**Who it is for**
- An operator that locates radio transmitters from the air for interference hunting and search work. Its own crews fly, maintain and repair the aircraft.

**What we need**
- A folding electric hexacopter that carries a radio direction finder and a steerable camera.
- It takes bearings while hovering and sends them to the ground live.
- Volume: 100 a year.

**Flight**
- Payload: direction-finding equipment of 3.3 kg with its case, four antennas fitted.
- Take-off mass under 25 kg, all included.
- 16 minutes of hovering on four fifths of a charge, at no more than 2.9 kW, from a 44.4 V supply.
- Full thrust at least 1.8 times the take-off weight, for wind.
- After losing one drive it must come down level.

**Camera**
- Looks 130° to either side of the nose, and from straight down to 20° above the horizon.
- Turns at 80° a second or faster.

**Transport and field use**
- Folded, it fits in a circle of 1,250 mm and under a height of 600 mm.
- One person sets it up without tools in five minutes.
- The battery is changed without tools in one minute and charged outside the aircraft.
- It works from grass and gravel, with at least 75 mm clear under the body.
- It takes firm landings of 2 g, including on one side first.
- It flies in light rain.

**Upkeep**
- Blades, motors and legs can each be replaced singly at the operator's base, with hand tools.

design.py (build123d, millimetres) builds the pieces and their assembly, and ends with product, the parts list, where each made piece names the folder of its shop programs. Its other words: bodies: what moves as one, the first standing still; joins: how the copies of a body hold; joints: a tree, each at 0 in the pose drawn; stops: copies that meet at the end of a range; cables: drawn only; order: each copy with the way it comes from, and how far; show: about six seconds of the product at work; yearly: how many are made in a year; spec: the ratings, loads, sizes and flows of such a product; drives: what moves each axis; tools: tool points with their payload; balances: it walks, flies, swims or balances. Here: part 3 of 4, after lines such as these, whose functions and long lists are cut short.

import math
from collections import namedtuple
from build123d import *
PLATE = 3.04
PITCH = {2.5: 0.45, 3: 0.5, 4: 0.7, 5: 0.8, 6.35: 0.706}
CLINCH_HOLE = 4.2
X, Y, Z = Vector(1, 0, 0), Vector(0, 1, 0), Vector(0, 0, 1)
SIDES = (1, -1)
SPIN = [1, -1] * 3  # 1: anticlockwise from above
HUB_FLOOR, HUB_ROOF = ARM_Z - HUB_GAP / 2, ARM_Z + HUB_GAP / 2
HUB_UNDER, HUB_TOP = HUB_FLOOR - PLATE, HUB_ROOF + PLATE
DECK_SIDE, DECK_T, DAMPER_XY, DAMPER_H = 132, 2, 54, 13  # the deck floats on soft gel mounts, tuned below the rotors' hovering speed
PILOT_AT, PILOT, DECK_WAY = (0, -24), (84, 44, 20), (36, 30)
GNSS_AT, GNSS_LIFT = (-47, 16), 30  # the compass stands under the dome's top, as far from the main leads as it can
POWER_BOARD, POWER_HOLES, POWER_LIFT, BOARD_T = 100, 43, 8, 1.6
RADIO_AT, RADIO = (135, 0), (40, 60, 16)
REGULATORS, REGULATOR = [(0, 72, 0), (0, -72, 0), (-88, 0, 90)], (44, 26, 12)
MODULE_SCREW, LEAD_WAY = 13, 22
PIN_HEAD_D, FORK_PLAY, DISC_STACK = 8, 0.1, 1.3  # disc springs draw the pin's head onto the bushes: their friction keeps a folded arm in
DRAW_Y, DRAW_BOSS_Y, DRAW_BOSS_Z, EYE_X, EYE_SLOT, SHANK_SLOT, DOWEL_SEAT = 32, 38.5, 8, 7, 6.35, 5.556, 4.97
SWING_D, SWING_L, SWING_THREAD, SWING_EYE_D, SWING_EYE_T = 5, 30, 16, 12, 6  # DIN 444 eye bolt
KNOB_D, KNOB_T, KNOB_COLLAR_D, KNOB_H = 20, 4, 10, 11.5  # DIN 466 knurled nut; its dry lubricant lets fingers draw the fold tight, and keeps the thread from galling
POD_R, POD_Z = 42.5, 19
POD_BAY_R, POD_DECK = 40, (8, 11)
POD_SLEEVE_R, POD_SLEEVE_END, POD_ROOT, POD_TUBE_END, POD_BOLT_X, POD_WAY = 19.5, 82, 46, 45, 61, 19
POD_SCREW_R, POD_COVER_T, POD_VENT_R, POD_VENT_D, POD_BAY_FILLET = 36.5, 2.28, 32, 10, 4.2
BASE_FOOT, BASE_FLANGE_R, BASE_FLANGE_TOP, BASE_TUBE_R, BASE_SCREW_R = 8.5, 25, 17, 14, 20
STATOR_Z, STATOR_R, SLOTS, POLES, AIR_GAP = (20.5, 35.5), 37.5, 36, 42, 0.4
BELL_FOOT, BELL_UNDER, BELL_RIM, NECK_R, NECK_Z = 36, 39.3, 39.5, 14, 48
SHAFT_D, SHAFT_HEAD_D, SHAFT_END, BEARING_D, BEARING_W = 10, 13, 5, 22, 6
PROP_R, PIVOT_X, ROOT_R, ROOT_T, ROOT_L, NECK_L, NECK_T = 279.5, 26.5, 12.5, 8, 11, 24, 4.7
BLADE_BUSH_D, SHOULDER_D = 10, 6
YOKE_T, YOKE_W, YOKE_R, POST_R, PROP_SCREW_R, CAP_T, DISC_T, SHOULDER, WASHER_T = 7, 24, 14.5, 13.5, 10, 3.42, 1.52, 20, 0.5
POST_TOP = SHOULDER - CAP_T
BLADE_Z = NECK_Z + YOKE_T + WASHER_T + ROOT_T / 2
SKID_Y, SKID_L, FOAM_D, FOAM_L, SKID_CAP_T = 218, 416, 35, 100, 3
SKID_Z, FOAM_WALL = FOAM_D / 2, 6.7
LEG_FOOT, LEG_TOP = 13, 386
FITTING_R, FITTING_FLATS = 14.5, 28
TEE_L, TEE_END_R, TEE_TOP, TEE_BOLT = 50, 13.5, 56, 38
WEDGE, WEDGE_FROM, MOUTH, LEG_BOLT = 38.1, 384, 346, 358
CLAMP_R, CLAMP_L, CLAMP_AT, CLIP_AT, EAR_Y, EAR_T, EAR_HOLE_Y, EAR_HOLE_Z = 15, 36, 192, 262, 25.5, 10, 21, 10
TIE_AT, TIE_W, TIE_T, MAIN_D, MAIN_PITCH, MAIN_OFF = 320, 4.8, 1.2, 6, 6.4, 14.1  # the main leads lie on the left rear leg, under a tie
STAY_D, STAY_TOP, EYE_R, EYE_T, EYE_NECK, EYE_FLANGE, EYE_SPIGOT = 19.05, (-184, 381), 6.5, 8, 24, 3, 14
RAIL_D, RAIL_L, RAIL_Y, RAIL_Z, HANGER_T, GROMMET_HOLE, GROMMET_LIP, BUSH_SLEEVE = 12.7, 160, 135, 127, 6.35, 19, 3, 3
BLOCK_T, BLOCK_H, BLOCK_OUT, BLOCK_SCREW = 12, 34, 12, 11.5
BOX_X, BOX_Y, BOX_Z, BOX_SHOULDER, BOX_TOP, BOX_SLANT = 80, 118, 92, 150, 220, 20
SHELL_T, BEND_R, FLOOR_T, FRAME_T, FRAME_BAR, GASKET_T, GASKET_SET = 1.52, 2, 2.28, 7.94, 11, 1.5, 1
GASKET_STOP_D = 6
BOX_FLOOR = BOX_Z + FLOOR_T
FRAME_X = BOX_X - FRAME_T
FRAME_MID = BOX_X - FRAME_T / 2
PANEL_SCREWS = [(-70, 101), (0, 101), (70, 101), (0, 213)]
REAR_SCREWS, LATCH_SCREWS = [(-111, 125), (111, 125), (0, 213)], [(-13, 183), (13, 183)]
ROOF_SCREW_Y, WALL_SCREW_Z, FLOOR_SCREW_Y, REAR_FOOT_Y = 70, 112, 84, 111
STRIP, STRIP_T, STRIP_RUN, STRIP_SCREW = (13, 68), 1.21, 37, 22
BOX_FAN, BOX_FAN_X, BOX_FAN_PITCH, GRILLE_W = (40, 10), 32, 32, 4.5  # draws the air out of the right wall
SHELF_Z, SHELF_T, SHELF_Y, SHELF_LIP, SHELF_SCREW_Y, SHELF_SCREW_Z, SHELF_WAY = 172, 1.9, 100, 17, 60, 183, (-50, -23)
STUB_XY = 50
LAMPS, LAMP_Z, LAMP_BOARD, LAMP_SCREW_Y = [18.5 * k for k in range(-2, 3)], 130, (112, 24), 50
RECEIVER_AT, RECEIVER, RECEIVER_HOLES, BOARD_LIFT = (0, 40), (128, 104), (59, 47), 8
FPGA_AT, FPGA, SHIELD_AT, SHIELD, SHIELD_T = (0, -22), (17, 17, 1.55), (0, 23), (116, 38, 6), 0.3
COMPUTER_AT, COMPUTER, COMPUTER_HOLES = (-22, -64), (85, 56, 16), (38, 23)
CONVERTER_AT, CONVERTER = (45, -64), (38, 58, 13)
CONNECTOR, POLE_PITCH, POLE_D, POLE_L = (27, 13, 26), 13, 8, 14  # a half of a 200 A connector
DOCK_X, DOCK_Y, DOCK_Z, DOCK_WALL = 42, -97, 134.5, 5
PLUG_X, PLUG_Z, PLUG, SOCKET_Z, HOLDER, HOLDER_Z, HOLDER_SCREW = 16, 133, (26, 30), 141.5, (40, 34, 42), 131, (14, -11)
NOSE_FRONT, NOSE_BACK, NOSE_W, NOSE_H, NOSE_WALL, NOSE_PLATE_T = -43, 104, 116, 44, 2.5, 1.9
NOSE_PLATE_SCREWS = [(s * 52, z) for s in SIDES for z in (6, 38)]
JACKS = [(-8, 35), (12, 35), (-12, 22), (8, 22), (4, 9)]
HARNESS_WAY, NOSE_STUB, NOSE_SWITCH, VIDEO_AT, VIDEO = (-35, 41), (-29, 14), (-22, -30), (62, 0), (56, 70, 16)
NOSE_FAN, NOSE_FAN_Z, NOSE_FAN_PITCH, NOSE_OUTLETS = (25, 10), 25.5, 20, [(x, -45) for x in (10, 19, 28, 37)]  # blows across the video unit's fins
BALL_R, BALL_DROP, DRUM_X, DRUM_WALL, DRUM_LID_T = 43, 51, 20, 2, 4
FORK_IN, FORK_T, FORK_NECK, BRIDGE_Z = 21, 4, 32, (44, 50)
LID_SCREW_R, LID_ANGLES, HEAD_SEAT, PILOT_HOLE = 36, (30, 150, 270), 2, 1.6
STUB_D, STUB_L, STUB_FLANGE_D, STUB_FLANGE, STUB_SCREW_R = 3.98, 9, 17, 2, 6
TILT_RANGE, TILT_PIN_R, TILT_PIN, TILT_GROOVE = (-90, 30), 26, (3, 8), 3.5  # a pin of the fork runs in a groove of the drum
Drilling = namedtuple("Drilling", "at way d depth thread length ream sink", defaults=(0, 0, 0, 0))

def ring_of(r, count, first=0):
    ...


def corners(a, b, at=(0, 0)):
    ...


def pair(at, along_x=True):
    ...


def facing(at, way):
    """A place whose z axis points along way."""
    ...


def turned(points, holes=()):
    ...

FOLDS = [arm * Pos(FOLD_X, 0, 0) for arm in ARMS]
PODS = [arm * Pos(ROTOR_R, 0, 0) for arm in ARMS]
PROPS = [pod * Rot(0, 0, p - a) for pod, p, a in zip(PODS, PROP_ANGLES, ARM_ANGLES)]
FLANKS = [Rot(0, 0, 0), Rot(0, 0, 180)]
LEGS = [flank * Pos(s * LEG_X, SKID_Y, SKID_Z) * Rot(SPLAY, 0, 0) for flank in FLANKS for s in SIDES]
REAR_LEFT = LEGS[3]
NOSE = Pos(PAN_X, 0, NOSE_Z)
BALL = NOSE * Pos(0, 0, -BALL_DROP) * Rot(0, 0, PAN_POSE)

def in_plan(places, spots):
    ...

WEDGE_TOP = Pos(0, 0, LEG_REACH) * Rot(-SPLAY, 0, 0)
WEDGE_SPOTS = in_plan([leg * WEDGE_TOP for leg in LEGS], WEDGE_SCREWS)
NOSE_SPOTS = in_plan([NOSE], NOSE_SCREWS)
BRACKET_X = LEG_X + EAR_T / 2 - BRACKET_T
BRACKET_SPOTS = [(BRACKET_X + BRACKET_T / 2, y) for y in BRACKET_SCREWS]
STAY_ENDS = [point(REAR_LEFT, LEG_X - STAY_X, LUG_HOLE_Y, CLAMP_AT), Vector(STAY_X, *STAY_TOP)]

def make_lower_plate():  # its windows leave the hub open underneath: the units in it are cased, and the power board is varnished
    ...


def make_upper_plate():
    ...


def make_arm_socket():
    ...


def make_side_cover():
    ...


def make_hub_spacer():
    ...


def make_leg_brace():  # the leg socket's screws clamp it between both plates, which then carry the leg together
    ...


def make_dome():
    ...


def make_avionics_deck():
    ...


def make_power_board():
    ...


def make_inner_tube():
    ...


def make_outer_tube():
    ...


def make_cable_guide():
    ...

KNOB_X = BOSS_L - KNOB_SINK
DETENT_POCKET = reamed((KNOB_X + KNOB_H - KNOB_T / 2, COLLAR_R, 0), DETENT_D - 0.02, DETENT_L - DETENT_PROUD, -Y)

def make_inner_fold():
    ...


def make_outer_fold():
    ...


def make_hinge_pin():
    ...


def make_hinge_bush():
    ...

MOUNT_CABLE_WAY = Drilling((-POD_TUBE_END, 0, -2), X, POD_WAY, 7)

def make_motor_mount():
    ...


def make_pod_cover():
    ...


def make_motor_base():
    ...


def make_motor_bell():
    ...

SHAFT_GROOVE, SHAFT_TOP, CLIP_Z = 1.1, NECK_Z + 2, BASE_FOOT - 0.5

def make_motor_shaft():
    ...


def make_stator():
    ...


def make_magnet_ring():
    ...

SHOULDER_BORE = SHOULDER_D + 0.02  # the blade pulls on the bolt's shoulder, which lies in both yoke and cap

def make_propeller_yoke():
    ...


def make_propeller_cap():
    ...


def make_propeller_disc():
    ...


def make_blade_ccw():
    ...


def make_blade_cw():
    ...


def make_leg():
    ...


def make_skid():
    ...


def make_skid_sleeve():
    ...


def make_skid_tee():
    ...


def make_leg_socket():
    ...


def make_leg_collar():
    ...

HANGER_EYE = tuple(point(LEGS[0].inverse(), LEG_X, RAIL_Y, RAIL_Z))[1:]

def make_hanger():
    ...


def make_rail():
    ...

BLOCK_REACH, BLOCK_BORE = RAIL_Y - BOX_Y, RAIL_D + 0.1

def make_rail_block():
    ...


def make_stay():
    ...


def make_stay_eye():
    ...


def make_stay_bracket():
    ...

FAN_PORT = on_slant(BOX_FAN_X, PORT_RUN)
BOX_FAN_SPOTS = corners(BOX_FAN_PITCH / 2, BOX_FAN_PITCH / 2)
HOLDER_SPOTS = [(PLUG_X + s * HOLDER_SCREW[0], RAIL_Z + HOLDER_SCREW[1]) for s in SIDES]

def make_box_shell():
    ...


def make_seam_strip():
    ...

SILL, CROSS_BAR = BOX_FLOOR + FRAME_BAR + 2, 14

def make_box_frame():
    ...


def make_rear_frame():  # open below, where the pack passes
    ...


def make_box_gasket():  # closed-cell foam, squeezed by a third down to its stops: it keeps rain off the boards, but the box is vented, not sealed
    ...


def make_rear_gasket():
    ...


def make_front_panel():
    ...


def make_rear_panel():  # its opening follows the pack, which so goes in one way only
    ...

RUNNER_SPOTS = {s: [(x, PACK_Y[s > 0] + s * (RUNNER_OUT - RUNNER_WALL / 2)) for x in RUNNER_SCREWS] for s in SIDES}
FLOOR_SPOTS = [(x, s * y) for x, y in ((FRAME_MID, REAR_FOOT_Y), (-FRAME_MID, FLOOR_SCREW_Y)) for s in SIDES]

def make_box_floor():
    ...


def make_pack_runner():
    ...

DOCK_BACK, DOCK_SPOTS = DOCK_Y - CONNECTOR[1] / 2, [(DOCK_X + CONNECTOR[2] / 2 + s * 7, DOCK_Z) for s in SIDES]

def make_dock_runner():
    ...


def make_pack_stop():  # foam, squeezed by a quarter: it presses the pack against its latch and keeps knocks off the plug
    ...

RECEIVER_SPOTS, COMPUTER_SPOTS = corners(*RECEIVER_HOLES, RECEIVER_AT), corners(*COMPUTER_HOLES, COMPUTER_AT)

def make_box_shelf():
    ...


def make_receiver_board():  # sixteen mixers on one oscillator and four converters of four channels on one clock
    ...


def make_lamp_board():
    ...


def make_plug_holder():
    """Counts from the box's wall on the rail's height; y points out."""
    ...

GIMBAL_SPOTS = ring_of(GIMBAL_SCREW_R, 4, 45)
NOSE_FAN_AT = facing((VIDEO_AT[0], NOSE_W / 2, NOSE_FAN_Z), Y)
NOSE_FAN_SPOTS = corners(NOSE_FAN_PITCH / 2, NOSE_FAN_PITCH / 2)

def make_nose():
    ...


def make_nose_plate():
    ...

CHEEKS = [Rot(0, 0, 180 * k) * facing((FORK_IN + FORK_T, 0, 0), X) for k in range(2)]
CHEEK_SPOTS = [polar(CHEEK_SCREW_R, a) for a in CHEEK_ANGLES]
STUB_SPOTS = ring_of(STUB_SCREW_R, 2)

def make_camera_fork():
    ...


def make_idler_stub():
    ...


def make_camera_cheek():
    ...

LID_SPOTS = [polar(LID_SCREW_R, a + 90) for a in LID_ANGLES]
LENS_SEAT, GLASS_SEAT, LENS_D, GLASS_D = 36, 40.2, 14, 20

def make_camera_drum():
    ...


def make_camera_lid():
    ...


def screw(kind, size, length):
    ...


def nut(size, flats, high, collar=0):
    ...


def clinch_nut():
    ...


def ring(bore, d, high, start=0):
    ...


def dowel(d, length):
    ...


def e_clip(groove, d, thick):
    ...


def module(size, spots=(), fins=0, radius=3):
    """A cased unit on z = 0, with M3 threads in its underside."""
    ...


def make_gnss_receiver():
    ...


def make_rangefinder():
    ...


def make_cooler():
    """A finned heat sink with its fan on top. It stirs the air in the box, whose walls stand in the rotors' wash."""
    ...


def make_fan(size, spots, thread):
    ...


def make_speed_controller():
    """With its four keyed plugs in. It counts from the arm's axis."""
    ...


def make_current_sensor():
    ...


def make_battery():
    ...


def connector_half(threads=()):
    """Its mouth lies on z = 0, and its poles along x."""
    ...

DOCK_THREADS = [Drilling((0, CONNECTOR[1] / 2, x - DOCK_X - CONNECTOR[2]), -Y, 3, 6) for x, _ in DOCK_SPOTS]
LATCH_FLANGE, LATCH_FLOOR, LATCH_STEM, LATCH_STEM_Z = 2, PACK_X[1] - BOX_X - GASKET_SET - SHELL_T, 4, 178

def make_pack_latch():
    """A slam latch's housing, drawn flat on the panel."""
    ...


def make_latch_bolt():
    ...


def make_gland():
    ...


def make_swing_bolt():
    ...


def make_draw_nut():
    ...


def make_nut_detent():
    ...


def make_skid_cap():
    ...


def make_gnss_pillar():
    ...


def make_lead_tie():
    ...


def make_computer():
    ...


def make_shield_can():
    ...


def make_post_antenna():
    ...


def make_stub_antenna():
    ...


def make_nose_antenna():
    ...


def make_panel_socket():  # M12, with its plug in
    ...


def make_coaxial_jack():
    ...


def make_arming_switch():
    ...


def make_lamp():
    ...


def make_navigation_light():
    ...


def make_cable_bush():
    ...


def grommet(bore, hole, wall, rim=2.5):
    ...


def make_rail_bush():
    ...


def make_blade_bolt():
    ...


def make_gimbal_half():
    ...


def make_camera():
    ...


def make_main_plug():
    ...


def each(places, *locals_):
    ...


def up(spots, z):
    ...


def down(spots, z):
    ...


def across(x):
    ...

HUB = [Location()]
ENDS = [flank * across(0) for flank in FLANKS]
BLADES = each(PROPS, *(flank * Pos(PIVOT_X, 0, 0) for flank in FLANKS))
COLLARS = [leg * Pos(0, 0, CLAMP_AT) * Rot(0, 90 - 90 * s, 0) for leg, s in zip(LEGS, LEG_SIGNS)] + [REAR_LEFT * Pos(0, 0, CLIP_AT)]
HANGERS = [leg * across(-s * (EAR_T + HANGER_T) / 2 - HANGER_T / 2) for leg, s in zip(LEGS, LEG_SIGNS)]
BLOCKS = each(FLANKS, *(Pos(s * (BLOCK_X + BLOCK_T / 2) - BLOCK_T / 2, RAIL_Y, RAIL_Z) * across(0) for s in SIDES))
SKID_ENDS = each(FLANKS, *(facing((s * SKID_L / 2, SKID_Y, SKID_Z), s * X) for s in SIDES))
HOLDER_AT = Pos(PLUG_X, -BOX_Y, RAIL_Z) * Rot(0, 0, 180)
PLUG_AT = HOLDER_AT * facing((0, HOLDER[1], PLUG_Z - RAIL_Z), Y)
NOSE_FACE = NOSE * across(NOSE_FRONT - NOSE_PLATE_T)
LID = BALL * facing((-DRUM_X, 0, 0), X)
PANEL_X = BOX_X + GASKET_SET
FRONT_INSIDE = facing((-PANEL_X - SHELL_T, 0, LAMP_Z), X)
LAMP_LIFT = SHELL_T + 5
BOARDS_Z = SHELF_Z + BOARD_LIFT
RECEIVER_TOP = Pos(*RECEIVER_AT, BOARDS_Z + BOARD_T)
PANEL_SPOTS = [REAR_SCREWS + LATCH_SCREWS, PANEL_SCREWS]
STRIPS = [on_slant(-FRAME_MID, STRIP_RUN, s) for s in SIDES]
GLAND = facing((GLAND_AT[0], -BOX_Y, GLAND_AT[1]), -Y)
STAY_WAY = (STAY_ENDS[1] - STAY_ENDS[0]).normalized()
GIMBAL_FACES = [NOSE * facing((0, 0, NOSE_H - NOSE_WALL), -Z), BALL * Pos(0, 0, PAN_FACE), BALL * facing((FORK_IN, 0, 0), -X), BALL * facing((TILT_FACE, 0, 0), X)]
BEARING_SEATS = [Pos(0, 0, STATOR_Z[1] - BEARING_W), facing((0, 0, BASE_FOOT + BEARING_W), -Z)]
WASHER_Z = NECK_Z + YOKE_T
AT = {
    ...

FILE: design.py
    "Swing pin": each(FOLDS, Pos(-EYE_X, DRAW_Y, -DRAW_BOSS_Z)),
    "Draw nut": each(FOLDS, facing((KNOB_X, DRAW_Y, 0), X)),
    "Nut detent": each(FOLDS, facing(DETENT_POCKET.at, Y)),

    "Motor mount": PODS,
    "Mount bolt": each(PODS, Pos(-POD_BOLT_X, 0, POD_Z)),
    "Mount nut": each(PODS, facing((-POD_BOLT_X, 0, -POD_Z), -Z)),
    "Navigation light": each(PODS, facing((POD_R, 0, 0), X)),
    "Cable bush": each(PODS, facing(MOUNT_CABLE_WAY.at, X)),
    "Phase grommet": each(PODS, Pos(0, POD_VENT_R, POD_DECK[0])),
    "Pod cover": each(PODS, Pos(0, 0, -POD_Z - POD_COVER_T)),
    "Pod cover screw": each(PODS, *down(ring_of(POD_SCREW_R, 4, 45), -POD_Z - POD_COVER_T)),
    "Pod bumper": each(PODS, Pos(0, 0, -POD_Z - POD_COVER_T)),
    "Speed controller": PODS,
    "Controller screw": each(PODS, *down(pair((0, 0)), -POD_Z - POD_COVER_T)),
    "Motor base": PODS,
    "Motor screw": each(PODS, *down(ring_of(BASE_SCREW_R, 4, 45), POD_DECK[0])),
    "Stator": PODS,
    "Bearing outer ring": each(PODS, *BEARING_SEATS),
    "Bearing inner ring": each(PODS, *BEARING_SEATS),
    "Preload washer": each(PODS, Pos(0, 0, STATOR_Z[1])),
    "Shaft shim": each(PODS, facing((0, 0, BASE_FOOT), -Z)),
    "Shaft clip": each(PODS, Pos(0, 0, CLIP_Z - 1)),
    "Magnet ring": PROPS,
    "Motor bell": PROPS,
    "Motor shaft": PROPS,
    "Propeller yoke": each(PROPS, Pos(0, 0, NECK_Z)),
    "Propeller cap": each(PROPS, Pos(0, 0, NECK_Z + POST_TOP)),
    "Propeller disc": each(PROPS, Pos(0, 0, NECK_Z + SHOULDER)),
    "Propeller screw": each(PROPS, *up(ring_of(PROP_SCREW_R, 4, 45), NECK_Z + SHOULDER + DISC_T)),
    "Blade CCW": each([b for n, b in enumerate(BLADES) if SPIN[n // 2] > 0], Pos(0, 0, BLADE_Z)),
    "Blade CW": each([b for n, b in enumerate(BLADES) if SPIN[n // 2] < 0], Pos(0, 0, BLADE_Z)),
    "Lower blade washer": each(BLADES, Pos(0, 0, WASHER_Z)),
    "Upper blade washer": each(BLADES, Pos(0, 0, WASHER_Z + WASHER_T + ROOT_T)),
    "Blade wave washer": each(BLADES, Pos(0, 0, WASHER_Z + 2 * WASHER_T + ROOT_T)),
    "Blade bush": each(BLADES, Pos(0, 0, WASHER_Z + WASHER_T)),
    "Blade bolt": each(BLADES, Pos(0, 0, NECK_Z + SHOULDER)),
    "Blade nut": each(BLADES, *down([(0, 0)], NECK_Z)),

    "Leg socket": LEGS,
    "Leg brace": up(in_plan([leg * WEDGE_TOP for leg in LEGS], [(0, 0)]), HUB_FLOOR),
    "Leg socket screw": up(WEDGE_SPOTS, HUB_TOP),
    "Leg": each(LEGS, Pos(0, 0, LEG_FOOT)),
    "Skid tee": LEGS,
    "Leg bolt": [leg * facing((-s * FITTING_FLATS / 2, 0, z), -s * X) for leg, s in zip(LEGS, (1, 1, -1, -1)) for z in (LEG_BOLT, TEE_BOLT)],
    "Leg nut": [leg * facing((s * FITTING_FLATS / 2, 0, z), s * X) for leg, s in zip(LEGS, (1, 1, -1, -1)) for z in (LEG_BOLT, TEE_BOLT)],
    "Skid": each(FLANKS, facing((-SKID_L / 2, SKID_Y, SKID_Z), X)),
    "Skid sleeve": each(SKID_ENDS, Pos(0, 0, -FOAM_L)),
    "Skid cap": SKID_ENDS,
    "Leg collar": COLLARS,
    "Hanger screw": each(COLLARS[:4], *(facing((EAR_T / 2, -EAR_HOLE_Y, s * EAR_HOLE_Z), X) for s in SIDES)),
    "Hanger nut": each(COLLARS[:4], *(facing((-EAR_T / 2 - HANGER_T, -EAR_HOLE_Y, s * EAR_HOLE_Z), -X) for s in SIDES)),
    "Collar screw": each(COLLARS[4:], *(facing((EAR_T / 2, -EAR_HOLE_Y, s * EAR_HOLE_Z), X) for s in SIDES)),
    "Collar nut": each(COLLARS[4:], *(facing((-EAR_T / 2, -EAR_HOLE_Y, s * EAR_HOLE_Z), -X) for s in SIDES)),
    "Stay bracket": [across(BRACKET_X)],
    "Bracket screw": up(BRACKET_SPOTS, HUB_FLOOR),
    "Stay": [facing(STAY_ENDS[0] + STAY_WAY * EYE_NECK, STAY_WAY)],
    "Stay eye": [facing(end, s * STAY_WAY) for end, s in zip(STAY_ENDS, SIDES)],
    "Stay screw": [facing(end + X * (EYE_T / 2), X) for end in STAY_ENDS],

    "Hanger": HANGERS,
    "Rail bush": each(HANGERS, *up([HANGER_EYE], HANGER_T), *down([HANGER_EYE], 0)),
    "Rail": each(FLANKS, facing((-RAIL_L / 2, RAIL_Y, RAIL_Z), X)),
    "Rail block": BLOCKS,
    "Block screw": each(BLOCKS, *(facing((-BLOCK_REACH - SHELL_T, s * BLOCK_SCREW, BLOCK_T / 2), -X) for s in SIDES)),
    "Rail set screw": each(BLOCKS, facing((RAIL_D / 2 + 5, 0, BLOCK_T / 2), X)),
    "Box shell": HUB,
    "Box frame": each(ENDS[1:], Pos(0, 0, FRAME_X)),
    "Rear frame": each(ENDS[:1], Pos(0, 0, FRAME_X)),
    "Seam strip": STRIPS,
    "Strip screw": each(STRIPS, *up([(0, s * STRIP_SCREW) for s in SIDES], STRIP_T)),
    "Box fan": each([FAN_PORT], facing((0, 0, -SHELL_T), -Z)),
    "Box fan screw": each([FAN_PORT], *up(BOX_FAN_SPOTS, 0)),
    "Interlock gland": [GLAND],
    "Gland nut": each([GLAND], facing((0, 0, -SHELL_T), -Z)),
    "Shell screw": up(corners(FRAME_MID, ROOF_SCREW_Y), BOX_TOP) + each(FLANKS, *(facing((s * FRAME_MID, BOX_Y, WALL_SCREW_Z), Y) for s in SIDES)),
    "Box gasket": each(ENDS[1:], Pos(0, 0, BOX_X)),
    "Rear gasket": each(ENDS[:1], Pos(0, 0, BOX_X)),
    "Gasket stop": [end * place for end, spots in zip(ENDS, PANEL_SPOTS) for place in up(spots, BOX_X)],
    "Rear panel": each(ENDS[:1], Pos(0, 0, PANEL_X)),
    "Front panel": each(ENDS[1:], Pos(0, 0, PANEL_X)),
    "Panel screw": [end * place for end, spots in zip(ENDS, (REAR_SCREWS, PANEL_SCREWS)) for place in up(spots, PANEL_X + SHELL_T)],
    "Pack latch": each(ENDS[:1], Pos(0, 0, PANEL_X + SHELL_T)),
    "Latch bolt": each(ENDS[:1], Pos(0, 0, PANEL_X + SHELL_T)),
    "Latch screw": each(ENDS[:1], *up(LATCH_SCREWS, PANEL_X + SHELL_T + LATCH_FLANGE)),
    "Lamp pillar": each([FRONT_INSIDE], *(Pos(s * LAMP_SCREW_Y, 0, SHELL_T) for s in SIDES)),
    "Lamp board": [FRONT_INSIDE * facing((0, 0, LAMP_LIFT + BOARD_T), -Z)],
    "Lamp": each([FRONT_INSIDE], *down([(y, 0) for y in LAMPS], LAMP_LIFT)),
    "Lamp board screw": each([FRONT_INSIDE], *(Pos(s * LAMP_SCREW_Y, 0, LAMP_LIFT + BOARD_T) for s in SIDES)),
    "Box shelf": [Pos(0, 0, SHELF_Z)],
    "Shelf nut": each(ENDS, *down([(s * SHELF_SCREW_Y, SHELF_SCREW_Z) for s in SIDES], FRAME_X - SHELF_T)),
    "Shelf screw": each(ENDS, *(Pos(s * SHELF_SCREW_Y, SHELF_SCREW_Z, BOX_X) for s in SIDES)),
    "Shelf standoff": up(RECEIVER_SPOTS + COMPUTER_SPOTS, SHELF_Z),
    "Receiver board": up([RECEIVER_AT], BOARDS_Z),
    "FPGA": [RECEIVER_TOP * Pos(*FPGA_AT)],
    "FPGA cooler": [RECEIVER_TOP * Pos(*FPGA_AT, FPGA[2])],
    "Shield can": [RECEIVER_TOP * Pos(*SHIELD_AT)],
    "Computer": up([COMPUTER_AT], BOARDS_Z),
    "Board screw": up(RECEIVER_SPOTS + COMPUTER_SPOTS, BOARDS_Z + BOARD_T),
    "Payload converter": up([CONVERTER_AT], SHELF_Z + SHELF_T),
    "Converter screw": down(pair(CONVERTER_AT, False), SHELF_Z),
    "Stub antenna": up(corners(STUB_XY, STUB_XY), BOX_TOP),
    "Stub nut": down(corners(STUB_XY, STUB_XY), BOX_TOP - SHELL_T),
    "Box floor": [Pos(0, 0, BOX_Z)],
    "Floor screw": down(FLOOR_SPOTS, BOX_Z),
    "Pack runner": [Pos(0, 0, BOX_FLOOR)],
    "Dock runner": [Pos(0, 0, BOX_FLOOR)],
    "Runner insert": down(RUNNER_SPOTS[1] + RUNNER_SPOTS[-1], BOX_FLOOR),
    "Runner screw": down(RUNNER_SPOTS[1] + RUNNER_SPOTS[-1], BOX_Z),
    "Pack dock": [facing((DOCK_X + CONNECTOR[2], DOCK_Y, DOCK_Z), X) * Rot(0, 0, 90)],
    "Dock screw": [facing((x, DOCK_BACK - DOCK_WALL, z), -Y) for x, z in DOCK_SPOTS],
    "Pack stop": [facing((-FRAME_X, 0, (BOX_FLOOR + SILL) / 2), X)],
    "Lead tie": [REAR_LEFT * Pos(0, 0, TIE_AT)],
    "Battery": HUB,
    "Plug holder": [HOLDER_AT],
    "Holder insert": [facing((x, -BOX_Y, z), Y) for x, z in HOLDER_SPOTS],
    "Holder screw": [facing((x, SHELL_T - BOX_Y, z), Y) for x, z in HOLDER_SPOTS],
    "Main socket": [HOLDER_AT * facing((0, HOLDER[1], SOCKET_Z - RAIL_Z), Y)],
    "Main plug": [PLUG_AT],

    "Nose": [NOSE],
    "Nose insert": up(NOSE_SPOTS, HUB_UNDER),
    "Nose screw": up(NOSE_SPOTS, HUB_FLOOR),
    "Nose plate": [NOSE_FACE],
    "Nose plate insert": each([NOSE_FACE], *down(NOSE_PLATE_SCREWS, NOSE_PLATE_T)),
    "Nose plate screw": each([NOSE_FACE], *down(NOSE_PLATE_SCREWS, 0)),
    "Coaxial jack": each([NOSE], *(facing((x, NOSE_WALL - NOSE_W / 2, z), -Y) for x, z in JACKS)),
    "Jack nut": each([NOSE], *(facing((x, -NOSE_W / 2, z), -Y) for x, z in JACKS)),
    "Nose antenna": each([NOSE], *up([NOSE_STUB], NOSE_H)),
    "Nose antenna nut": each([NOSE], *down([NOSE_STUB], NOSE_H - NOSE_WALL)),
    "Arming switch": each([NOSE], *up([NOSE_SWITCH], NOSE_H - NOSE_WALL)),
    "Switch nut": each([NOSE], *up([NOSE_SWITCH], NOSE_H)),
    "Video unit": each([NOSE], *up([VIDEO_AT], NOSE_WALL)),
    "Video unit screw": each([NOSE], *down(pair(VIDEO_AT, False), 0)),
    "Nose fan": each([NOSE * NOSE_FAN_AT], facing((0, 0, -NOSE_WALL), -Z)),
    "Nose fan screw": each([NOSE * NOSE_FAN_AT], *up(NOSE_FAN_SPOTS, 0)),
    "Pan stator": GIMBAL_FACES[0:1],
    "Pan rotor": GIMBAL_FACES[1:2],
    "Tilt stator": GIMBAL_FACES[2:3],
    "Tilt rotor": GIMBAL_FACES[3:4],
    "Pan stator screw": each(GIMBAL_FACES[0:1], *down(GIMBAL_SPOTS, -NOSE_WALL)),
    "Pan rotor screw": each(GIMBAL_FACES[1:2], *down(GIMBAL_SPOTS, -3)),
    "Tilt stator screw": each(GIMBAL_FACES[2:3], *down(GIMBAL_SPOTS, -FORK_T)),
    "Tilt rotor screw": each(GIMBAL_FACES[3:4], *down(GIMBAL_SPOTS, -3)),
    "Camera fork": [BALL],
    "Tilt stop pin": [BALL * facing((FORK_IN + FORK_T - TILT_PIN[1], 0, -TILT_PIN_R), X)],
    "Camera cheek": each([BALL], *CHEEKS),
    "Cheek screw": each(each([BALL], *CHEEKS), *up(CHEEK_SPOTS, HEAD_SEAT)),
    "Camera drum": [BALL],
    "Camera lid": [LID],
    "Lid screw": each([LID], *down(LID_SPOTS, DRUM_LID_T - HEAD_SEAT)),
    "Idler outer ring": [LID],
    "Idler inner ring": [LID],
    "Idler stub": [BALL * CHEEKS[1]],
    "Stub screw": each([BALL * CHEEKS[1]], *up(STUB_SPOTS, STUB_FLANGE)),
    "Camera": [BALL * facing((0, -LENS_SEAT, 0), -Y)],
    "Camera window": [BALL * facing((0, -GLASS_SEAT, 0), -Y)],
}


def copies(name, piece):
    return [place * piece for place in AT[name]]


if __name__ == "__main__":
    assembly = Compound(children=[
        *copies("Lower plate", make_lower_plate()),  # Lower plate
        *copies("Upper plate", make_upper_plate()),  # Upper plate
        *copies("Arm socket", make_arm_socket()),  # Arm socket
        *copies("Lower socket screw", screw("button", 4, 10)),  # Lower socket screw
        *copies("Upper socket screw", screw("button", 4, 10)),  # Upper socket screw
        *copies("Socket clamp screw", screw("button", 4, 25)),  # Socket clamp screw
        *copies("Socket bolt", screw("cap", 4, 55)),  # Socket bolt
        *copies("Socket nut", nut(4, 7, 3.2, 1.8)),  # Socket nut
        *copies("Side cover", make_side_cover()),  # Side cover
        *copies("Hub spacer", make_hub_spacer()),  # Hub spacer
        *copies("Lower spacer screw", screw("button", 3, 10)),  # Lower spacer screw
        *copies("Upper spacer screw", screw("button", 3, 10)),  # Upper spacer screw
        *copies("Dome", make_dome()),  # Dome
        *copies("Dome screw", screw("button", 3, 8)),  # Dome screw
        *copies("Dome nut", clinch_nut()),  # Dome nut
        *copies("Post antenna", make_post_antenna()),  # Post antenna
        *copies("Post nut", nut(8, 13, 4)),  # Post nut
        *copies("Damper", turned([(0, 0), (5, 0), (4, DAMPER_H / 2), (5, DAMPER_H), (0, DAMPER_H)], [Drilling((0, 0, 0), Z, 3, 3.7), Drilling((0, 0, DAMPER_H), -Z, 3, 3.7)])),  # Damper
        *copies("Damper screw", screw("button", 3, 6)),  # Damper screw
        *copies("Avionics deck", make_avionics_deck()),  # Avionics deck
        *copies("Deck screw", screw("button", 3, 5)),  # Deck screw
        *copies("Flight controller", module(PILOT, pair((0, 0)))),  # Flight controller
        *copies("GNSS pillar", make_gnss_pillar()),  # GNSS pillar
        *copies("GNSS receiver", make_gnss_receiver()),  # GNSS receiver
        *copies("Avionics screw", screw("button", 3, 6)),  # Avionics screw
        *copies("Power board", make_power_board()),  # Power board
        *copies("Board pillar", nut(3, 5.5, POWER_LIFT)),  # Board pillar
        *copies("Pillar screw", screw("button", 3, 6)),  # Pillar screw
        *copies("Power board screw", screw("button", 3, 5)),  # Power board screw
        *copies("Avionics regulator", module(REGULATOR, fins=6)),  # Avionics regulator
        *copies("Radio regulator", module(REGULATOR, fins=6)),  # Radio regulator
        *copies("Current sensor", make_current_sensor()),  # Current sensor
        *copies("Data radio", module(RADIO, pair((0, 0), False), 7)),  # Data radio
        *copies("Rangefinder", make_rangefinder()),  # Rangefinder
        *copies("Module screw", screw("button", 3, 8)),  # Module screw
        *copies("Lead grommet", grommet(16, LEAD_WAY, PLATE)),  # Lead grommet
        *copies("Data socket", make_panel_socket()),  # Data socket
        *copies("Power socket", make_panel_socket()),  # Power socket
        *copies("Panel socket nut", nut(12, 18, 6)),  # Panel socket nut
        *copies("Inner tube", make_inner_tube()),  # Inner tube
        *copies("Outer tube", make_outer_tube()),  # Outer tube
        *copies("Inner fold", make_inner_fold()),  # Inner fold
        *copies("Outer fold", make_outer_fold()),  # Outer fold
        *copies("Inner clamp screw", screw("cap", 4, 12)),  # Inner clamp screw
        *copies("Outer clamp screw", screw("cap", 4, 12)),  # Outer clamp screw
        *copies("Hinge bush", make_hinge_bush()),  # Hinge bush
        *copies("Hinge pin", make_hinge_pin()),  # Hinge pin
        *copies("Hinge spring", turned([(2.1, 0.1), (6, 0), (6, DISC_STACK - 0.1), (3.8, DISC_STACK), (2.1, DISC_STACK)])),  # Hinge spring
        *copies("Hinge screw", screw("button", 4, 8)),  # Hinge screw
        *copies("Inner key screw", screw("button", 4, 6)),  # Inner key screw
        *copies("Outer key screw", screw("button", 4, 6)),  # Outer key screw
        *copies("Socket guide", make_cable_guide()),  # Socket guide
        *copies("Mount guide", make_cable_guide()),  # Mount guide
        *copies("Swing bolt", make_swing_bolt()),  # Swing bolt
        *copies("Swing pin", dowel(SWING_D, 2 * DRAW_BOSS_Z)),  # Swing pin
        *copies("Draw nut", make_draw_nut()),  # Draw nut
        *copies("Nut detent", make_nut_detent()),  # Nut detent
        *copies("Motor mount", make_motor_mount()),  # Motor mount
        *copies("Mount bolt", screw("button", 4, 45)),  # Mount bolt
        *copies("Mount nut", nut(4, 7, 3.2, 1.8)),  # Mount nut
        *copies("Navigation light", make_navigation_light()),  # Navigation light
        *copies("Cable bush", make_cable_bush()),  # Cable bush
        *copies("Phase grommet", grommet(7.2, POD_VENT_D, POD_DECK[1] - POD_DECK[0], 1.5)),  # Phase grommet
        *copies("Pod cover", make_pod_cover()),  # Pod cover
        *copies("Pod cover screw", screw("cap", 4, 10)),  # Pod cover screw
        *copies("Pod bumper", turned([(0, -5), (5.9, -5), (7, 0), (0, 0)])),  # Pod bumper
        *copies("Speed controller", make_speed_controller()),  # Speed controller
        *copies("Controller screw", screw("button", 3, 6)),  # Controller screw
        *copies("Motor base", make_motor_base()),  # Motor base
        *copies("Motor screw", screw("cap", 4, 8)),  # Motor screw
        *copies("Stator", make_stator()),  # Stator
        *copies("Bearing outer ring", ring(14.4, BEARING_D, BEARING_W)),  # Bearing outer ring
        *copies("Bearing inner ring", ring(SHAFT_D, 13.8, BEARING_W)),  # Bearing inner ring
        *copies("Preload washer", ring(10.2, 13.6, 0.5)),  # Preload washer
        *copies("Shaft shim", ring(10.1, 13.5, 0.5)),  # Shaft shim
        *copies("Shaft clip", e_clip(8, 16, 1)),  # Shaft clip
        *copies("Magnet ring", make_magnet_ring()),  # Magnet ring
        *copies("Motor bell", make_motor_bell()),  # Motor bell
        *copies("Motor shaft", make_motor_shaft()),  # Motor shaft
        *copies("Propeller yoke", make_propeller_yoke()),  # Propeller yoke
        *copies("Propeller cap", make_propeller_cap()),  # Propeller cap
        *copies("Propeller disc", make_propeller_disc()),  # Propeller disc
        *copies("Propeller screw", screw("button", 3, 30)),  # Propeller screw
        *copies("Blade CCW", make_blade_ccw()),  # Blade CCW
        *copies("Blade CW", make_blade_cw()),  # Blade CW
        *copies("Lower blade washer", ring(6.2, 20, WASHER_T)),  # Lower blade washer
        *copies("Upper blade washer", ring(6.2, 20, WASHER_T)),  # Upper blade washer
        *copies("Blade wave washer", ring(6.4, 12, POST_TOP - YOKE_T - ROOT_T - 2 * WASHER_T)),  # Blade wave washer
        *copies("Blade bush", ring(SHOULDER_BORE, BLADE_BUSH_D, ROOT_T)),  # Blade bush
        *copies("Blade bolt", make_blade_bolt()),  # Blade bolt
        *copies("Blade nut", nut(5, 8, 2.5)),  # Blade nut
        *copies("Leg socket", make_leg_socket()),  # Leg socket
        *copies("Leg brace", make_leg_brace()),  # Leg brace
        *copies("Leg socket screw", screw("cap", 4, 60)),  # Leg socket screw

        *copies("Leg", make_leg()),  # Leg
        *copies("Skid tee", make_skid_tee()),  # Skid tee
        *copies("Leg bolt", screw("button", 4, 35)),  # Leg bolt
        *copies("Leg nut", nut(4, 7, 3.2, 1.8)),  # Leg nut
        *copies("Skid", make_skid()),  # Skid
        *copies("Skid sleeve", make_skid_sleeve()),  # Skid sleeve
        *copies("Skid cap", make_skid_cap()),  # Skid cap
        *copies("Leg collar", make_leg_collar()),  # Leg collar
        *copies("Hanger screw", screw("button", 4, 22)),  # Hanger screw
        *copies("Hanger nut", nut(4, 7, 3.2, 1.8)),  # Hanger nut
        *copies("Collar screw", screw("button", 4, 16)),  # Collar screw
        *copies("Collar nut", nut(4, 7, 3.2, 1.8)),  # Collar nut
        *copies("Stay bracket", make_stay_bracket()),  # Stay bracket
        *copies("Bracket screw", screw("button", 4, 10)),  # Bracket screw
        *copies("Stay", make_stay()),  # Stay
        *copies("Stay eye", make_stay_eye()),  # Stay eye
        *copies("Stay screw", screw("button", 5, 16)),  # Stay screw
        *copies("Hanger", make_hanger()),  # Hanger
        *copies("Rail bush", make_rail_bush()),  # Rail bush
        *copies("Rail", make_rail()),  # Rail
        *copies("Rail block", make_rail_block()),  # Rail block
        *copies("Block screw", screw("button", 4, 8)),  # Block screw
        *copies("Rail set screw", screw("set", 4, 5)),  # Rail set screw
        *copies("Box shell", make_box_shell()),  # Box shell
        *copies("Box frame", make_box_frame()),  # Box frame
        *copies("Rear frame", make_rear_frame()),  # Rear frame
        *copies("Seam strip", make_seam_strip()),  # Seam strip
        *copies("Strip screw", screw("button", 3, 8)),  # Strip screw
        *copies("Box fan", make_fan(BOX_FAN, BOX_FAN_SPOTS, 3)),  # Box fan
        *copies("Box fan screw", screw("button", 3, 8)),  # Box fan screw
        *copies("Interlock gland", make_gland()),  # Interlock gland
        *copies("Gland nut", nut(8, 13, 4)),  # Gland nut
        *copies("Shell screw", screw("button", 3, 8)),  # Shell screw
        *copies("Box gasket", make_box_gasket()),  # Box gasket
        *copies("Rear gasket", make_rear_gasket()),  # Rear gasket
        *copies("Gasket stop", ring(3.1, GASKET_STOP_D, GASKET_SET)),  # Gasket stop
        *copies("Rear panel", make_rear_panel()),  # Rear panel
        *copies("Front panel", make_front_panel()),  # Front panel
        *copies("Panel screw", screw("button", 3, 8)),  # Panel screw
        *copies("Pack latch", make_pack_latch()),  # Pack latch
        *copies("Latch bolt", make_latch_bolt()),  # Latch bolt
        *copies("Latch screw", screw("button", 3, 10)),  # Latch screw
        *copies("Lamp pillar", ring(3, 10, LAMP_LIFT - SHELL_T)),  # Lamp pillar
        *copies("Lamp board", make_lamp_board()),  # Lamp board
        *copies("Lamp", make_lamp()),  # Lamp
        *copies("Lamp board screw", screw("button", 3, 5)),  # Lamp board screw
        *copies("Box shelf", make_box_shelf()),  # Box shelf
        *copies("Shelf nut", clinch_nut()),  # Shelf nut
        *copies("Shelf screw", screw("sunk", 3, 12)),  # Shelf screw
        *copies("Shelf standoff", ring(3, CLINCH_HOLE, BOARD_LIFT)),  # Shelf standoff
        *copies("Receiver board", make_receiver_board()),  # Receiver board
        *copies("FPGA", module(FPGA, radius=0.5)),  # FPGA
        *copies("FPGA cooler", make_cooler()),  # FPGA cooler
        *copies("Shield can", make_shield_can()),  # Shield can
        *copies("Computer", make_computer()),  # Computer
        *copies("Board screw", screw("button", 3, 6)),  # Board screw
        *copies("Payload converter", module(CONVERTER, pair((0, 0), False))),  # Payload converter
        *copies("Converter screw", screw("button", 3, 6)),  # Converter screw
        *copies("Stub antenna", make_stub_antenna()),  # Stub antenna
        *copies("Stub nut", nut(8, 13, 4)),  # Stub nut
        *copies("Box floor", make_box_floor()),  # Box floor
        *copies("Floor screw", screw("cap", 4, 12)),  # Floor screw
        *copies("Pack runner", make_pack_runner()),  # Pack runner
        *copies("Dock runner", make_dock_runner()),  # Dock runner
        *copies("Runner insert", ring(3, 4, 4, -4)),  # Runner insert
        *copies("Runner screw", screw("button", 3, 6)),  # Runner screw
        *copies("Pack dock", connector_half(DOCK_THREADS)),  # Pack dock
        *copies("Dock screw", screw("button", 3, 10)),  # Dock screw
        *copies("Lead tie", make_lead_tie()),  # Lead tie
        *copies("Battery", make_battery()),  # Battery
        *copies("Pack stop", make_pack_stop()),  # Pack stop
        *copies("Plug holder", make_plug_holder()),  # Plug holder
        *copies("Holder insert", ring(3, 4, 4, -4)),  # Holder insert
        *copies("Holder screw", screw("button", 3, 6)),  # Holder screw
        *copies("Main socket", connector_half()),  # Main socket
        *copies("Main plug", make_main_plug()),  # Main plug
        *copies("Nose", make_nose()),  # Nose
        *copies("Nose insert", ring(4, 5, 6, -6)),  # Nose insert
        *copies("Nose screw", screw("button", 4, 10)),  # Nose screw
        *copies("Nose plate", make_nose_plate()),  # Nose plate
        *copies("Nose plate insert", ring(3, 4, 4, -4)),  # Nose plate insert
        *copies("Nose plate screw", screw("button", 3, 6)),  # Nose plate screw
        *copies("Coaxial jack", make_coaxial_jack()),  # Coaxial jack
        *copies("Jack nut", nut(6.35, 8, 2.5)),  # Jack nut
        *copies("Nose antenna", make_nose_antenna()),  # Nose antenna
        *copies("Nose antenna nut", nut(8, 13, 4)),  # Nose antenna nut
        *copies("Arming switch", make_arming_switch()),  # Arming switch
        *copies("Switch nut", nut(6, 10, 3)),  # Switch nut
        *copies("Video unit", module(VIDEO, pair((0, 0), False), 9)),  # Video unit
        *copies("Video unit screw", screw("button", 3, 8)),  # Video unit screw
        *copies("Nose fan", make_fan(NOSE_FAN, NOSE_FAN_SPOTS, 2.5)),  # Nose fan
        *copies("Nose fan screw", screw("button", 2.5, 8)),  # Nose fan screw
        *copies("Pan stator", make_gimbal_half()),  # Pan stator
        *copies("Pan rotor", make_gimbal_half()),  # Pan rotor
        *copies("Tilt stator", make_gimbal_half()),  # Tilt stator
        *copies("Tilt rotor", make_gimbal_half()),  # Tilt rotor
        *copies("Pan stator screw", screw("button", 2.5, 6)),  # Pan stator screw
        *copies("Pan rotor screw", screw("button", 2.5, 6)),  # Pan rotor screw
        *copies("Tilt stator screw", screw("button", 2.5, 8)),  # Tilt stator screw
        *copies("Tilt rotor screw", screw("button", 2.5, 6)),  # Tilt rotor screw
        *copies("Camera fork", make_camera_fork()),  # Camera fork
        *copies("Tilt stop pin", dowel(*TILT_PIN)),  # Tilt stop pin
        *copies("Camera cheek", make_camera_cheek()),  # Camera cheek
        *copies("Cheek screw", screw("pan", 2, 6)),  # Cheek screw
        *copies("Camera drum", make_camera_drum()),  # Camera drum
        *copies("Camera lid", make_camera_lid()),  # Camera lid
        *copies("Lid screw", screw("pan", 2, 6)),  # Lid screw
        *copies("Idler outer ring", ring(6, 9, 4)),  # Idler outer ring
        *copies("Idler inner ring", ring(4, 5.6, 4)),  # Idler inner ring
        *copies("Idler stub", make_idler_stub()),  # Idler stub
        *copies("Stub screw", screw("pan", 2, 6)),  # Stub screw
        *copies("Camera", make_camera()),  # Camera
        *copies("Camera window", turned([(0, 0), (GLASS_D / 2, 0), (GLASS_D / 2, 1.5), (0, 1.5)])),  # Camera window
    ])


# ---- The product
def made(folder, material, finish):
    return {"folder": folder, "material": material, "finish": finish}


def unit(name, finish, material, grams, threads=()):
    return {"bought": name, "finish": finish, "material": material, "grams": grams, "threads": list(threads)}


def standard(name, finish="blackened steel"):
    return {"bought": name, "finish": finish}


def female(spots, size=3, start=0, end=7):
    return [{"male": False, "d": size, "pitch": PITCH[size], "from": [x, y, start], "to": [x, y, end]} for x, y in spots]


def stud(size, pitch, start, end):
    return [{"male": True, "d": size, "pitch": pitch, "from": [0, 0, start], "to": [0, 0, end]}]


ALU, SHEET, LAMINATE, STAINLESS, STEEL = "aluminium 6061-T6", "aluminium 5052-H32", "phenolic laminate", "stainless steel 303", "alloy steel 42CrMo4"
ANODISED, BLACK, CARBON, BRIGHT = "#17171c anodised aluminium", "#1b1b20 plastic", "#141417 plastic", "stainless steel"
COATED = "#1b1b22 paint"
GIMBAL_MOTOR = "gimbal motor 35 mm, hollow shaft, magnetic encoder, 12 V 1.2 A"
ROTOR_MOTOR = "frameless brushless outrunner motor 85 mm, 36 slots, 42 magnets, 180 rpm/V, 48 V 76 A"
MAIN_PLUG = "anti-spark connector, 2 poles and interlock pins, 100 V 200 A, 300 A for 10 s"
PACK_LATCH = "slam latch, spring-loaded bolt 10 x 7, 7 travel, 6 N"

# Every screw that goes into metal without a locking nut or patch is set with threadlocker.
pieces = {
    "Lower plate": made("lower_plate", ALU, ANODISED),
    "Upper plate": made("upper_plate", ALU, ANODISED),
    "Arm socket": made("arm_socket", ALU, ANODISED),
    "Lower socket screw": standard("ISO7380 M4x10"),
    "Upper socket screw": standard("ISO7380 M4x10"),
    "Socket clamp screw": standard("ISO7380 M4x25", BRIGHT),
    "Socket bolt": standard("ISO4762 M4x55"),
    "Socket nut": standard("ISO10511 M4"),
    "Side cover": made("side_cover", SHEET, ANODISED),
    "Hub spacer": made("hub_spacer", ALU, ANODISED),
    "Lower spacer screw": standard("ISO7380 M3x10"),
    "Upper spacer screw": standard("ISO7380 M3x10"),
    "Dome": made("dome", "ASA", "#1f4a2c plastic"),
    "Dome screw": standard("ISO7380 M3x8", BRIGHT),
    "Dome nut": standard("CLINCH M3", BRIGHT),
    "Post antenna": unit("panel antenna 2.4 GHz, 72 mm, M8 stud", BLACK, "ABS", 14, stud(8, 0.75, 0, -11)),
    "Post nut": standard("ISO4035 M8x0.75"),
    "Damper": unit("silicone gel bobbin mount 10 x 13, M3 both ends, 1 N/mm along and 0.3 N/mm across", "black rubber", "silicone", 2,
                   female([(0, 0)], 3, 0, 3.7) + female([(0, 0)], 3, DAMPER_H, DAMPER_H - 3.7)),
    "Damper screw": standard("ISO7380 M3x6"),
    "Avionics deck": made("avionics_deck", LAMINATE, CARBON),
    "Deck screw": standard("ISO7380 M3x5"),
    "Flight controller": unit("flight controller with IMU and barometer, two supply inputs, 5 V 2.5 W", "#d9641e plastic", "ABS", 75, female(pair((0, 0)))),
    "GNSS pillar": unit("nylon hexagon pillar M3 x 30, male and female", BLACK, "PA6", 1, female([(0, 0)]) + stud(3, PITCH[3], GNSS_LIFT, GNSS_LIFT + 6)),
    "GNSS receiver": unit("GNSS receiver with compass, 5 V 0.6 W", BLACK, "ABS", 40, female(pair((0, 0)))),
    "Avionics screw": standard("ISO7380 M3x6"),
    "Power board": made("power_board", "FR4", "green"),
    "Board pillar": unit("brass hexagon pillar M3 x 8", "brass", "brass", 1.3, female([(0, 0)], 3, 0, POWER_LIFT)),
    "Pillar screw": standard("ISO7380 M3x6"),
    "Power board screw": standard("ISO7380 M3x5"),
    "Avionics regulator": unit("step-down regulator module, fused, 100 V in, 5 V 5 A out", "aluminium", "aluminium", 30),
    "Radio regulator": unit("step-down regulator module, fused, 100 V in, 12 V 5 A out", "aluminium", "aluminium", 30),
    "Current sensor": unit("Hall current and voltage sensor 100 V 300 A", BLACK, "ABS", 35),
    "Data radio": unit("data and command radio with Ethernet, 12 V 8 W", "aluminium", "aluminium", 85, female(pair((0, 0), False))),
    "Rangefinder": unit("laser rangefinder module, 5 V 0.6 W", BLACK, "ABS", 14, female(pair((0, 0)))),
    "Module screw": standard("ISO7380 M3x8"),
    "Lead grommet": unit("rubber grommet, bore 16, for a 22 hole", "black rubber", "rubber EPDM", 3),
    "Data socket": unit("M12 X-coded Ethernet panel socket with plug, IP67", BLACK, "brass", 26, stud(12, 1, 0, -12)),
    "Power socket": unit("M12 T-coded power panel socket with plug, 63 V 12 A, IP67", BLACK, "brass", 26, stud(12, 1, 0, -12)),
    "Panel socket nut": standard("ISO4035 M12x1"),
    "Inner tube": made("inner_tube", ALU, ANODISED),
    "Outer tube": made("outer_tube", ALU, ANODISED),
    "Inner fold": made("inner_fold", ALU, ANODISED),
    "Outer fold": made("outer_fold", ALU, ANODISED),
    "Inner clamp screw": standard("ISO4762 M4x12", BRIGHT),
    "Outer clamp screw": standard("ISO4762 M4x12", BRIGHT),
    "Hinge bush": made("hinge_bush", "phosphor bronze", "bronze"),
    "Hinge pin": made("hinge_pin", STEEL, "nickel"),
    "Hinge spring": unit("two nested disc springs 12 x 4.2 x 0.6, free height 1.6, 1100 N at 1.3", BRIGHT, "stainless spring steel 301", 0.9),
    "Hinge screw": standard("ISO7380 M4x8", BRIGHT),
    "Inner key screw": standard("ISO7380 M4x6"),
    "Outer key screw": standard("ISO7380 M4x6"),
    "Socket guide": made("cable_guide", "PA6", BLACK),
    "Mount guide": made("cable_guide", "PA6", BLACK),
    "Swing bolt": unit("eye bolt DIN 444 B M5 x 30", BRIGHT, "stainless steel 304", 7.5,
                       [{"male": True, "d": SWING_D, "pitch": PITCH[SWING_D], "from": [SWING_L - SWING_THREAD, 0, 0], "to": [SWING_L, 0, 0]}]),
    "Swing pin": unit("hardened dowel pin 5 h6 x 16", BRIGHT, "stainless steel 420", 2.4),
    "Draw nut": unit("knurled nut DIN 466 M5, bonded dry-film lubricant on thread and face", BRIGHT, "stainless steel 303", 12.5, female([(0, 0)], SWING_D, 0, KNOB_H)),
    "Nut detent": unit("press-in ball plunger 3 x 4, stroke 0.7, 3 N", BRIGHT, "stainless steel 304", 0.2),
    "Motor mount": made("motor_mount", ALU, ANODISED),
    "Mount bolt": standard("ISO7380 M4x45"),
    "Mount nut": standard("ISO10511 M4"),
    "Navigation light": unit("LED navigation light 26 mm with driver, 12 V 1 W", "#26262c plastic", "PC", 6),
    "Cable bush": unit("flanged rubber cable bush, bore 17, for a 19 hole", "black rubber", "rubber EPDM", 1),
    "Phase grommet": unit("rubber grommet, bore 7.2, for a 10 hole", "black rubber", "rubber EPDM", 0.8),
    "Pod cover": made("pod_cover", SHEET, ANODISED),
    "Pod cover screw": standard("ISO4762 M4x10"),
    "Pod bumper": standard("FOOT 14x5", "black rubber"),
    "Speed controller": unit("potted brushless speed controller, sensorless, 100 V 80 A, speed governor, current limit, 12 V lamp output, with XT60, keyed 90 A phase plug and two JST plugs", BLACK, "aluminium", 98,
                             female(pair((0, 0)), 3, -POD_Z, 7 - POD_Z)),
    "Controller screw": standard("ISO7380 M3x6"),
    "Motor base": made("motor_base", ALU, ANODISED),
    "Motor screw": standard("ISO4762 M4x8"),
    "Stator": unit(ROTOR_MOTOR, "copper", "electrical steel M270-35A", 320),
    "Bearing outer ring": standard("BEARING 6900", BRIGHT),
    "Bearing inner ring": standard("BEARING 6900", BRIGHT),
    "Preload washer": unit("wave spring washer 10.2 x 13.6, free height 1.1", BRIGHT, "spring steel", 0.2) | {"flexible": True},
    "Shaft shim": unit("shim washer 10 x 13.5 x 0.5", BRIGHT, "spring steel", 0.3),
    "Shaft clip": standard("DIN6799 8"),
    "Magnet ring": unit(ROTOR_MOTOR, "#17171c paint", "steel", 126),
    "Motor bell": made("motor_bell", ALU, ANODISED),
    "Motor shaft": made("motor_shaft", STAINLESS, BRIGHT),
    "Propeller yoke": made("propeller_yoke", ALU, ANODISED),
    "Propeller cap": made("propeller_cap", ALU, ANODISED),
    "Propeller disc": made("propeller_disc", SHEET, ANODISED),
    "Propeller screw": standard("ISO7380 M3x30"),
    "Blade CCW": made("blade_ccw", "PA6-GF30", "#4a4a54 plastic"),
    "Blade CW": made("blade_cw", "PA6-GF30", "#4a4a54 plastic"),
    "Lower blade washer": unit("PTFE thrust washer 6.2 x 20 x 0.5", BLACK, "PTFE", 0.3),
    "Upper blade washer": unit("PTFE thrust washer 6.2 x 20 x 0.5", BLACK, "PTFE", 0.3),
    "Blade wave washer": unit("wave spring 6.4 x 12, free height 1.6, 20 N", BRIGHT, "spring steel", 0.2) | {"flexible": True},
    "Blade bush": unit("sintered bronze bush 6 x 10 x 8", "bronze", "sintered bronze", 2.8),
    "Blade bolt": unit("low-head shoulder screw 6 x 20, M5, with locking patch", "blackened steel", "steel", 6.5, stud(5, 0.8, -SHOULDER, -SHOULDER - 6)),
    "Blade nut": standard("ISO4035 M5"),
    "Leg socket": made("leg_socket", ALU, ANODISED),
    "Leg brace": made("leg_brace", ALU, "aluminium"),
    "Leg socket screw": standard("ISO4762 M4x60"),
    "Leg": made("leg", ALU, ANODISED),
    "Skid tee": made("skid_tee", ALU, ANODISED),
    "Leg bolt": standard("ISO7380 M4x35", BRIGHT),
    "Leg nut": standard("ISO10511 M4"),
    "Skid": made("skid", ALU, ANODISED),
    "Skid sleeve": made("skid_sleeve", "foam", "black rubber"),
    "Skid cap": unit("rubber tube end plug, head 34, for a 19 bore", "black rubber", "rubber EPDM", 7),
    "Leg collar": made("leg_collar", ALU, ANODISED),
    "Hanger screw": standard("ISO7380 M4x22"),
    "Hanger nut": standard("ISO10511 M4"),
    "Collar screw": standard("ISO7380 M4x16"),
    "Collar nut": standard("ISO10511 M4"),
    "Stay bracket": made("stay_bracket", ALU, ANODISED),
    "Bracket screw": standard("ISO7380 M4x10"),
    "Stay": made("stay", ALU, ANODISED),
    "Stay eye": made("stay_eye", ALU, ANODISED),
    "Stay screw": standard("ISO7380 M5x16", BRIGHT),
    "Hanger": made("hanger", ALU, ANODISED),
    "Rail bush": unit("flanged anti-vibration bush, bore 12.4, for a 19 hole", "black rubber", "rubber EPDM", 1.8),
    "Rail": made("rail", ALU, ANODISED),
    "Rail block": made("rail_block", ALU, ANODISED),
    "Block screw": standard("ISO7380 M4x8"),
    "Rail set screw": standard("ISO4026 M4x5"),
    "Box shell": made("box_shell", SHEET, COATED),
    "Box frame": made("box_frame", ALU, "aluminium"),
    "Rear frame": made("rear_frame", ALU, "aluminium"),
    "Seam strip": made("seam_strip", SHEET, "#8c8c98 anodised aluminium"),
    "Strip screw": standard("ISO7380 M3x8"),
    "Box fan": unit("fan 40 x 10 with M3 inserts, 12 V 1 W, IP55", BLACK, "PBT-GF30", 16, female(BOX_FAN_SPOTS, 3, 0, BOX_FAN[1])),
    "Box fan screw": standard("ISO7380 M3x8"),
    "Interlock gland": unit("cable gland M8, for 2 to 3 mm", BLACK, "PA6", 2, stud(8, 0.75, 0, -7)),
    "Gland nut": standard("ISO4035 M8x0.75"),
    "Shell screw": standard("ISO7380 M3x8"),
    "Box gasket": made("box_gasket", "foam", "black rubber"),
    "Rear gasket": made("rear_gasket", "foam", "black rubber"),
    "Gasket stop": unit("shim washer DIN 988 3 x 6 x 1", BRIGHT, "stainless steel 304", 0.2),
    "Rear panel": made("rear_panel", SHEET, COATED),
    "Front panel": made("front_panel", SHEET, COATED),
    "Panel screw": standard("ISO7380 M3x8"),
    "Pack latch": unit(PACK_LATCH, BLACK, "zinc", 22),
    "Latch bolt": unit(PACK_LATCH, BRIGHT, "stainless steel 304", 15),
    "Latch screw": standard("ISO7380 M3x10"),
    "Lamp pillar": unit("bond-on aluminium board pillar 10 x 5, M3", "aluminium", "aluminium", 1, female([(0, 0)], 3, 5, 0)),
    "Lamp board": made("lamp_board", "FR4", "green"),
    "Lamp": unit("green LED 5 mm, 2.1 V 20 mA", "#35f0a0 plastic", "acrylic", 0.3),
    "Lamp board screw": standard("ISO7380 M3x5"),
    "Box shelf": made("box_shelf", SHEET, "aluminium"),
    "Shelf nut": standard("CLINCH M3", BRIGHT),
    "Shelf screw": standard("ISO10642 M3x12"),
    "Shelf standoff": standard("STANDOFF M3x8", BRIGHT),
    "Receiver board": made("receiver_board", "FR4", "green"),
    "FPGA": unit("FPGA XC7A100T-FTG256, 1 V 5 W", BLACK, "epoxy", 1),
    "FPGA cooler": unit("finned heat sink 35 x 35 with fan 12 V 1 W and thermal adhesive", "aluminium", "aluminium", 36),
    "Shield can": unit("tinplate shield can 116 x 38 x 6, notched", "tin", "steel", 14),
    "Computer": unit("single-board computer with two gigabit Ethernet ports, heat sink and fan, 12 V 12 W", "#2a5a3a plastic", "FR4", 85),
    "Board screw": standard("ISO7380 M3x6"),
    "Payload converter": unit("isolated DC converter with fuse and filter, 24 to 100 V in, 12 V 100 W out", "aluminium", "aluminium", 80, female(pair((0, 0), False))),
    "Converter screw": standard("ISO7380 M3x6"),
    "Stub antenna": unit("stub antenna 44 mm, 50 ohm, M8 stud", BLACK, "ABS", 14, stud(8, 0.75, 0, -9)),
    "Stub nut": standard("ISO4035 M8x0.75"),
    "Box floor": made("box_floor", SHEET, COATED),
    "Floor screw": standard("ISO4762 M4x12"),
    "Pack runner": made("pack_runner", "PA12", BLACK),
    "Dock runner": made("dock_runner", "PA12", BLACK),
    "Runner insert": standard("INSERT M3x4", "brass"),
    "Runner screw": standard("ISO7380 M3x6"),
    "Pack dock": unit("blind-mate battery socket, 2 poles and interlock pins, 100 V 200 A, 300 A for 10 s", BLACK, "PA6", 26,
                      [{"male": False, "d": 3, "pitch": PITCH[3], "from": list(hole.at), "to": list(Vector(hole.at) + hole.way * hole.depth)} for hole in DOCK_THREADS]),
    "Dock screw": standard("ISO7380 M3x10"),
    "Lead tie": unit("cable tie 4.8 x 160", BLACK, "PA6", 1),
    "Battery": unit("cased slide-in lithium battery pack 12S 44.4 V 22 Ah, 35 milliohm, 15C for 10 s, with handle, 300 A fuse, balancing protection board and thermistor", "#1b1b20 plastic", "lithium cells", 4450),
    "Pack stop": made("pack_stop", "foam", "black rubber"),
    "Plug holder": made("plug_holder", "PA12", BLACK),
    "Holder insert": standard("INSERT M3x4", "brass"),
    "Holder screw": standard("ISO7380 M3x6"),
    "Main socket": unit(MAIN_PLUG, BLACK, "PA6", 22),
    "Main plug": unit(MAIN_PLUG, "#b8281c plastic", "PA6", 30),
    "Nose": made("nose", "PA12", BLACK),
    "Nose insert": standard("INSERT M4x6", "brass"),
    "Nose screw": standard("ISO7380 M4x10"),
    "Nose plate": made("nose_plate", SHEET, COATED),
    "Nose plate insert": standard("INSERT M3x4", "brass"),
    "Nose plate screw": standard("ISO7380 M3x6", BRIGHT),
    "Coaxial jack": unit("SMA bulkhead jack, 1/4-36", "gold", "brass", 4, stud(6.35, PITCH[6.35], 0, 12)),
    "Jack nut": unit("SMA panel nut 1/4-36", "gold", "brass", 0.5, female([(0, 0)], 6.35, 0, 2.5)),
    "Nose antenna": unit("stub antenna 19 mm, 5.8 GHz, M8 stud", BLACK, "ABS", 6, stud(8, 0.75, 0, -9)),
    "Nose antenna nut": standard("ISO4035 M8x0.75"),
    "Arming switch": unit("locking toggle switch 28 V 3 A, M6 bush", BLACK, "PA6", 5, stud(6, 0.75, 0, 8)),
    "Switch nut": standard("ISO4035 M6x0.75"),
    "Video unit": unit("gimbal controller and video radio, 12 V 9 W", "aluminium", "aluminium", 110, female(pair((0, 0), False))),
    "Video unit screw": standard("ISO7380 M3x8"),
    "Nose fan": unit("fan 25 x 10 with M2.5 inserts, 12 V 0.6 W, IP55", BLACK, "PBT-GF30", 7, female(NOSE_FAN_SPOTS, 2.5, 0, NOSE_FAN[1])),
    "Nose fan screw": standard("ISO7380 M2.5x8"),
    "Pan stator": unit("pan " + GIMBAL_MOTOR, ANODISED, "aluminium", 28, female(GIMBAL_SPOTS, 2.5, 0, 5.2)),
    "Pan rotor": unit("pan " + GIMBAL_MOTOR, ANODISED, "aluminium", 22, female(GIMBAL_SPOTS, 2.5, 0, 5.2)),
    "Tilt stator": unit("tilt " + GIMBAL_MOTOR, ANODISED, "aluminium", 28, female(GIMBAL_SPOTS, 2.5, 0, 5.2)),
    "Tilt rotor": unit("tilt " + GIMBAL_MOTOR, ANODISED, "aluminium", 22, female(GIMBAL_SPOTS, 2.5, 0, 5.2)),
    "Pan stator screw": standard("ISO7380 M2.5x6"),
    "Pan rotor screw": standard("ISO7380 M2.5x6"),
    "Tilt stator screw": standard("ISO7380 M2.5x8"),
    "Tilt rotor screw": standard("ISO7380 M2.5x6"),
    "Camera fork": made("camera_fork", "PA12", BLACK),
    "Tilt stop pin": standard("ISO2338 3x8", BRIGHT),
    "Camera cheek": made("camera_cheek", "PA12", BLACK),
    "Cheek screw": standard("TAPPING 2x6"),
    "Camera drum": made("camera_drum", "PA12", BLACK),
    "Camera lid": made("camera_lid", ALU, ANODISED),
    "Lid screw": standard("TAPPING 2x6"),
    "Idler outer ring": standard("BEARING 684", BRIGHT),
    "Idler inner ring": standard("BEARING 684", BRIGHT),
    "Idler stub": made("idler_stub", STAINLESS, BRIGHT),
    "Stub screw": standard("TAPPING 2x6"),
    "Camera": unit("camera module 20 x 20 with lens, 5 V 1.5 W", BLACK, "ABS", 12),
    "Camera window": unit("glass window 20 x 1.5", "clear", "glass", 1.2),
}


def one(name, index=0):
    return f"{name}-{index + 1}"


def share(name, k=0, of=1):
    """The copies of a piece that belong to the k-th of several like units."""
    count = len(AT[name]) // of
    return [one(name, i) for i in range(k * count, (k + 1) * count)]


def shares(names, k=0, of=1):
    return [copy for name in names for copy in share(name, k, of)]


def place_of(copy):
    name, _, number = copy.rpartition("-")
    return AT[name][int(number) - 1]


def blade_copy(k, b):
    return one("Blade CCW" if SPIN[k] > 0 else "Blade CW", k // 2 * 2 + b)


def numbers(vector):
    return [round(v, 4) for v in vector]
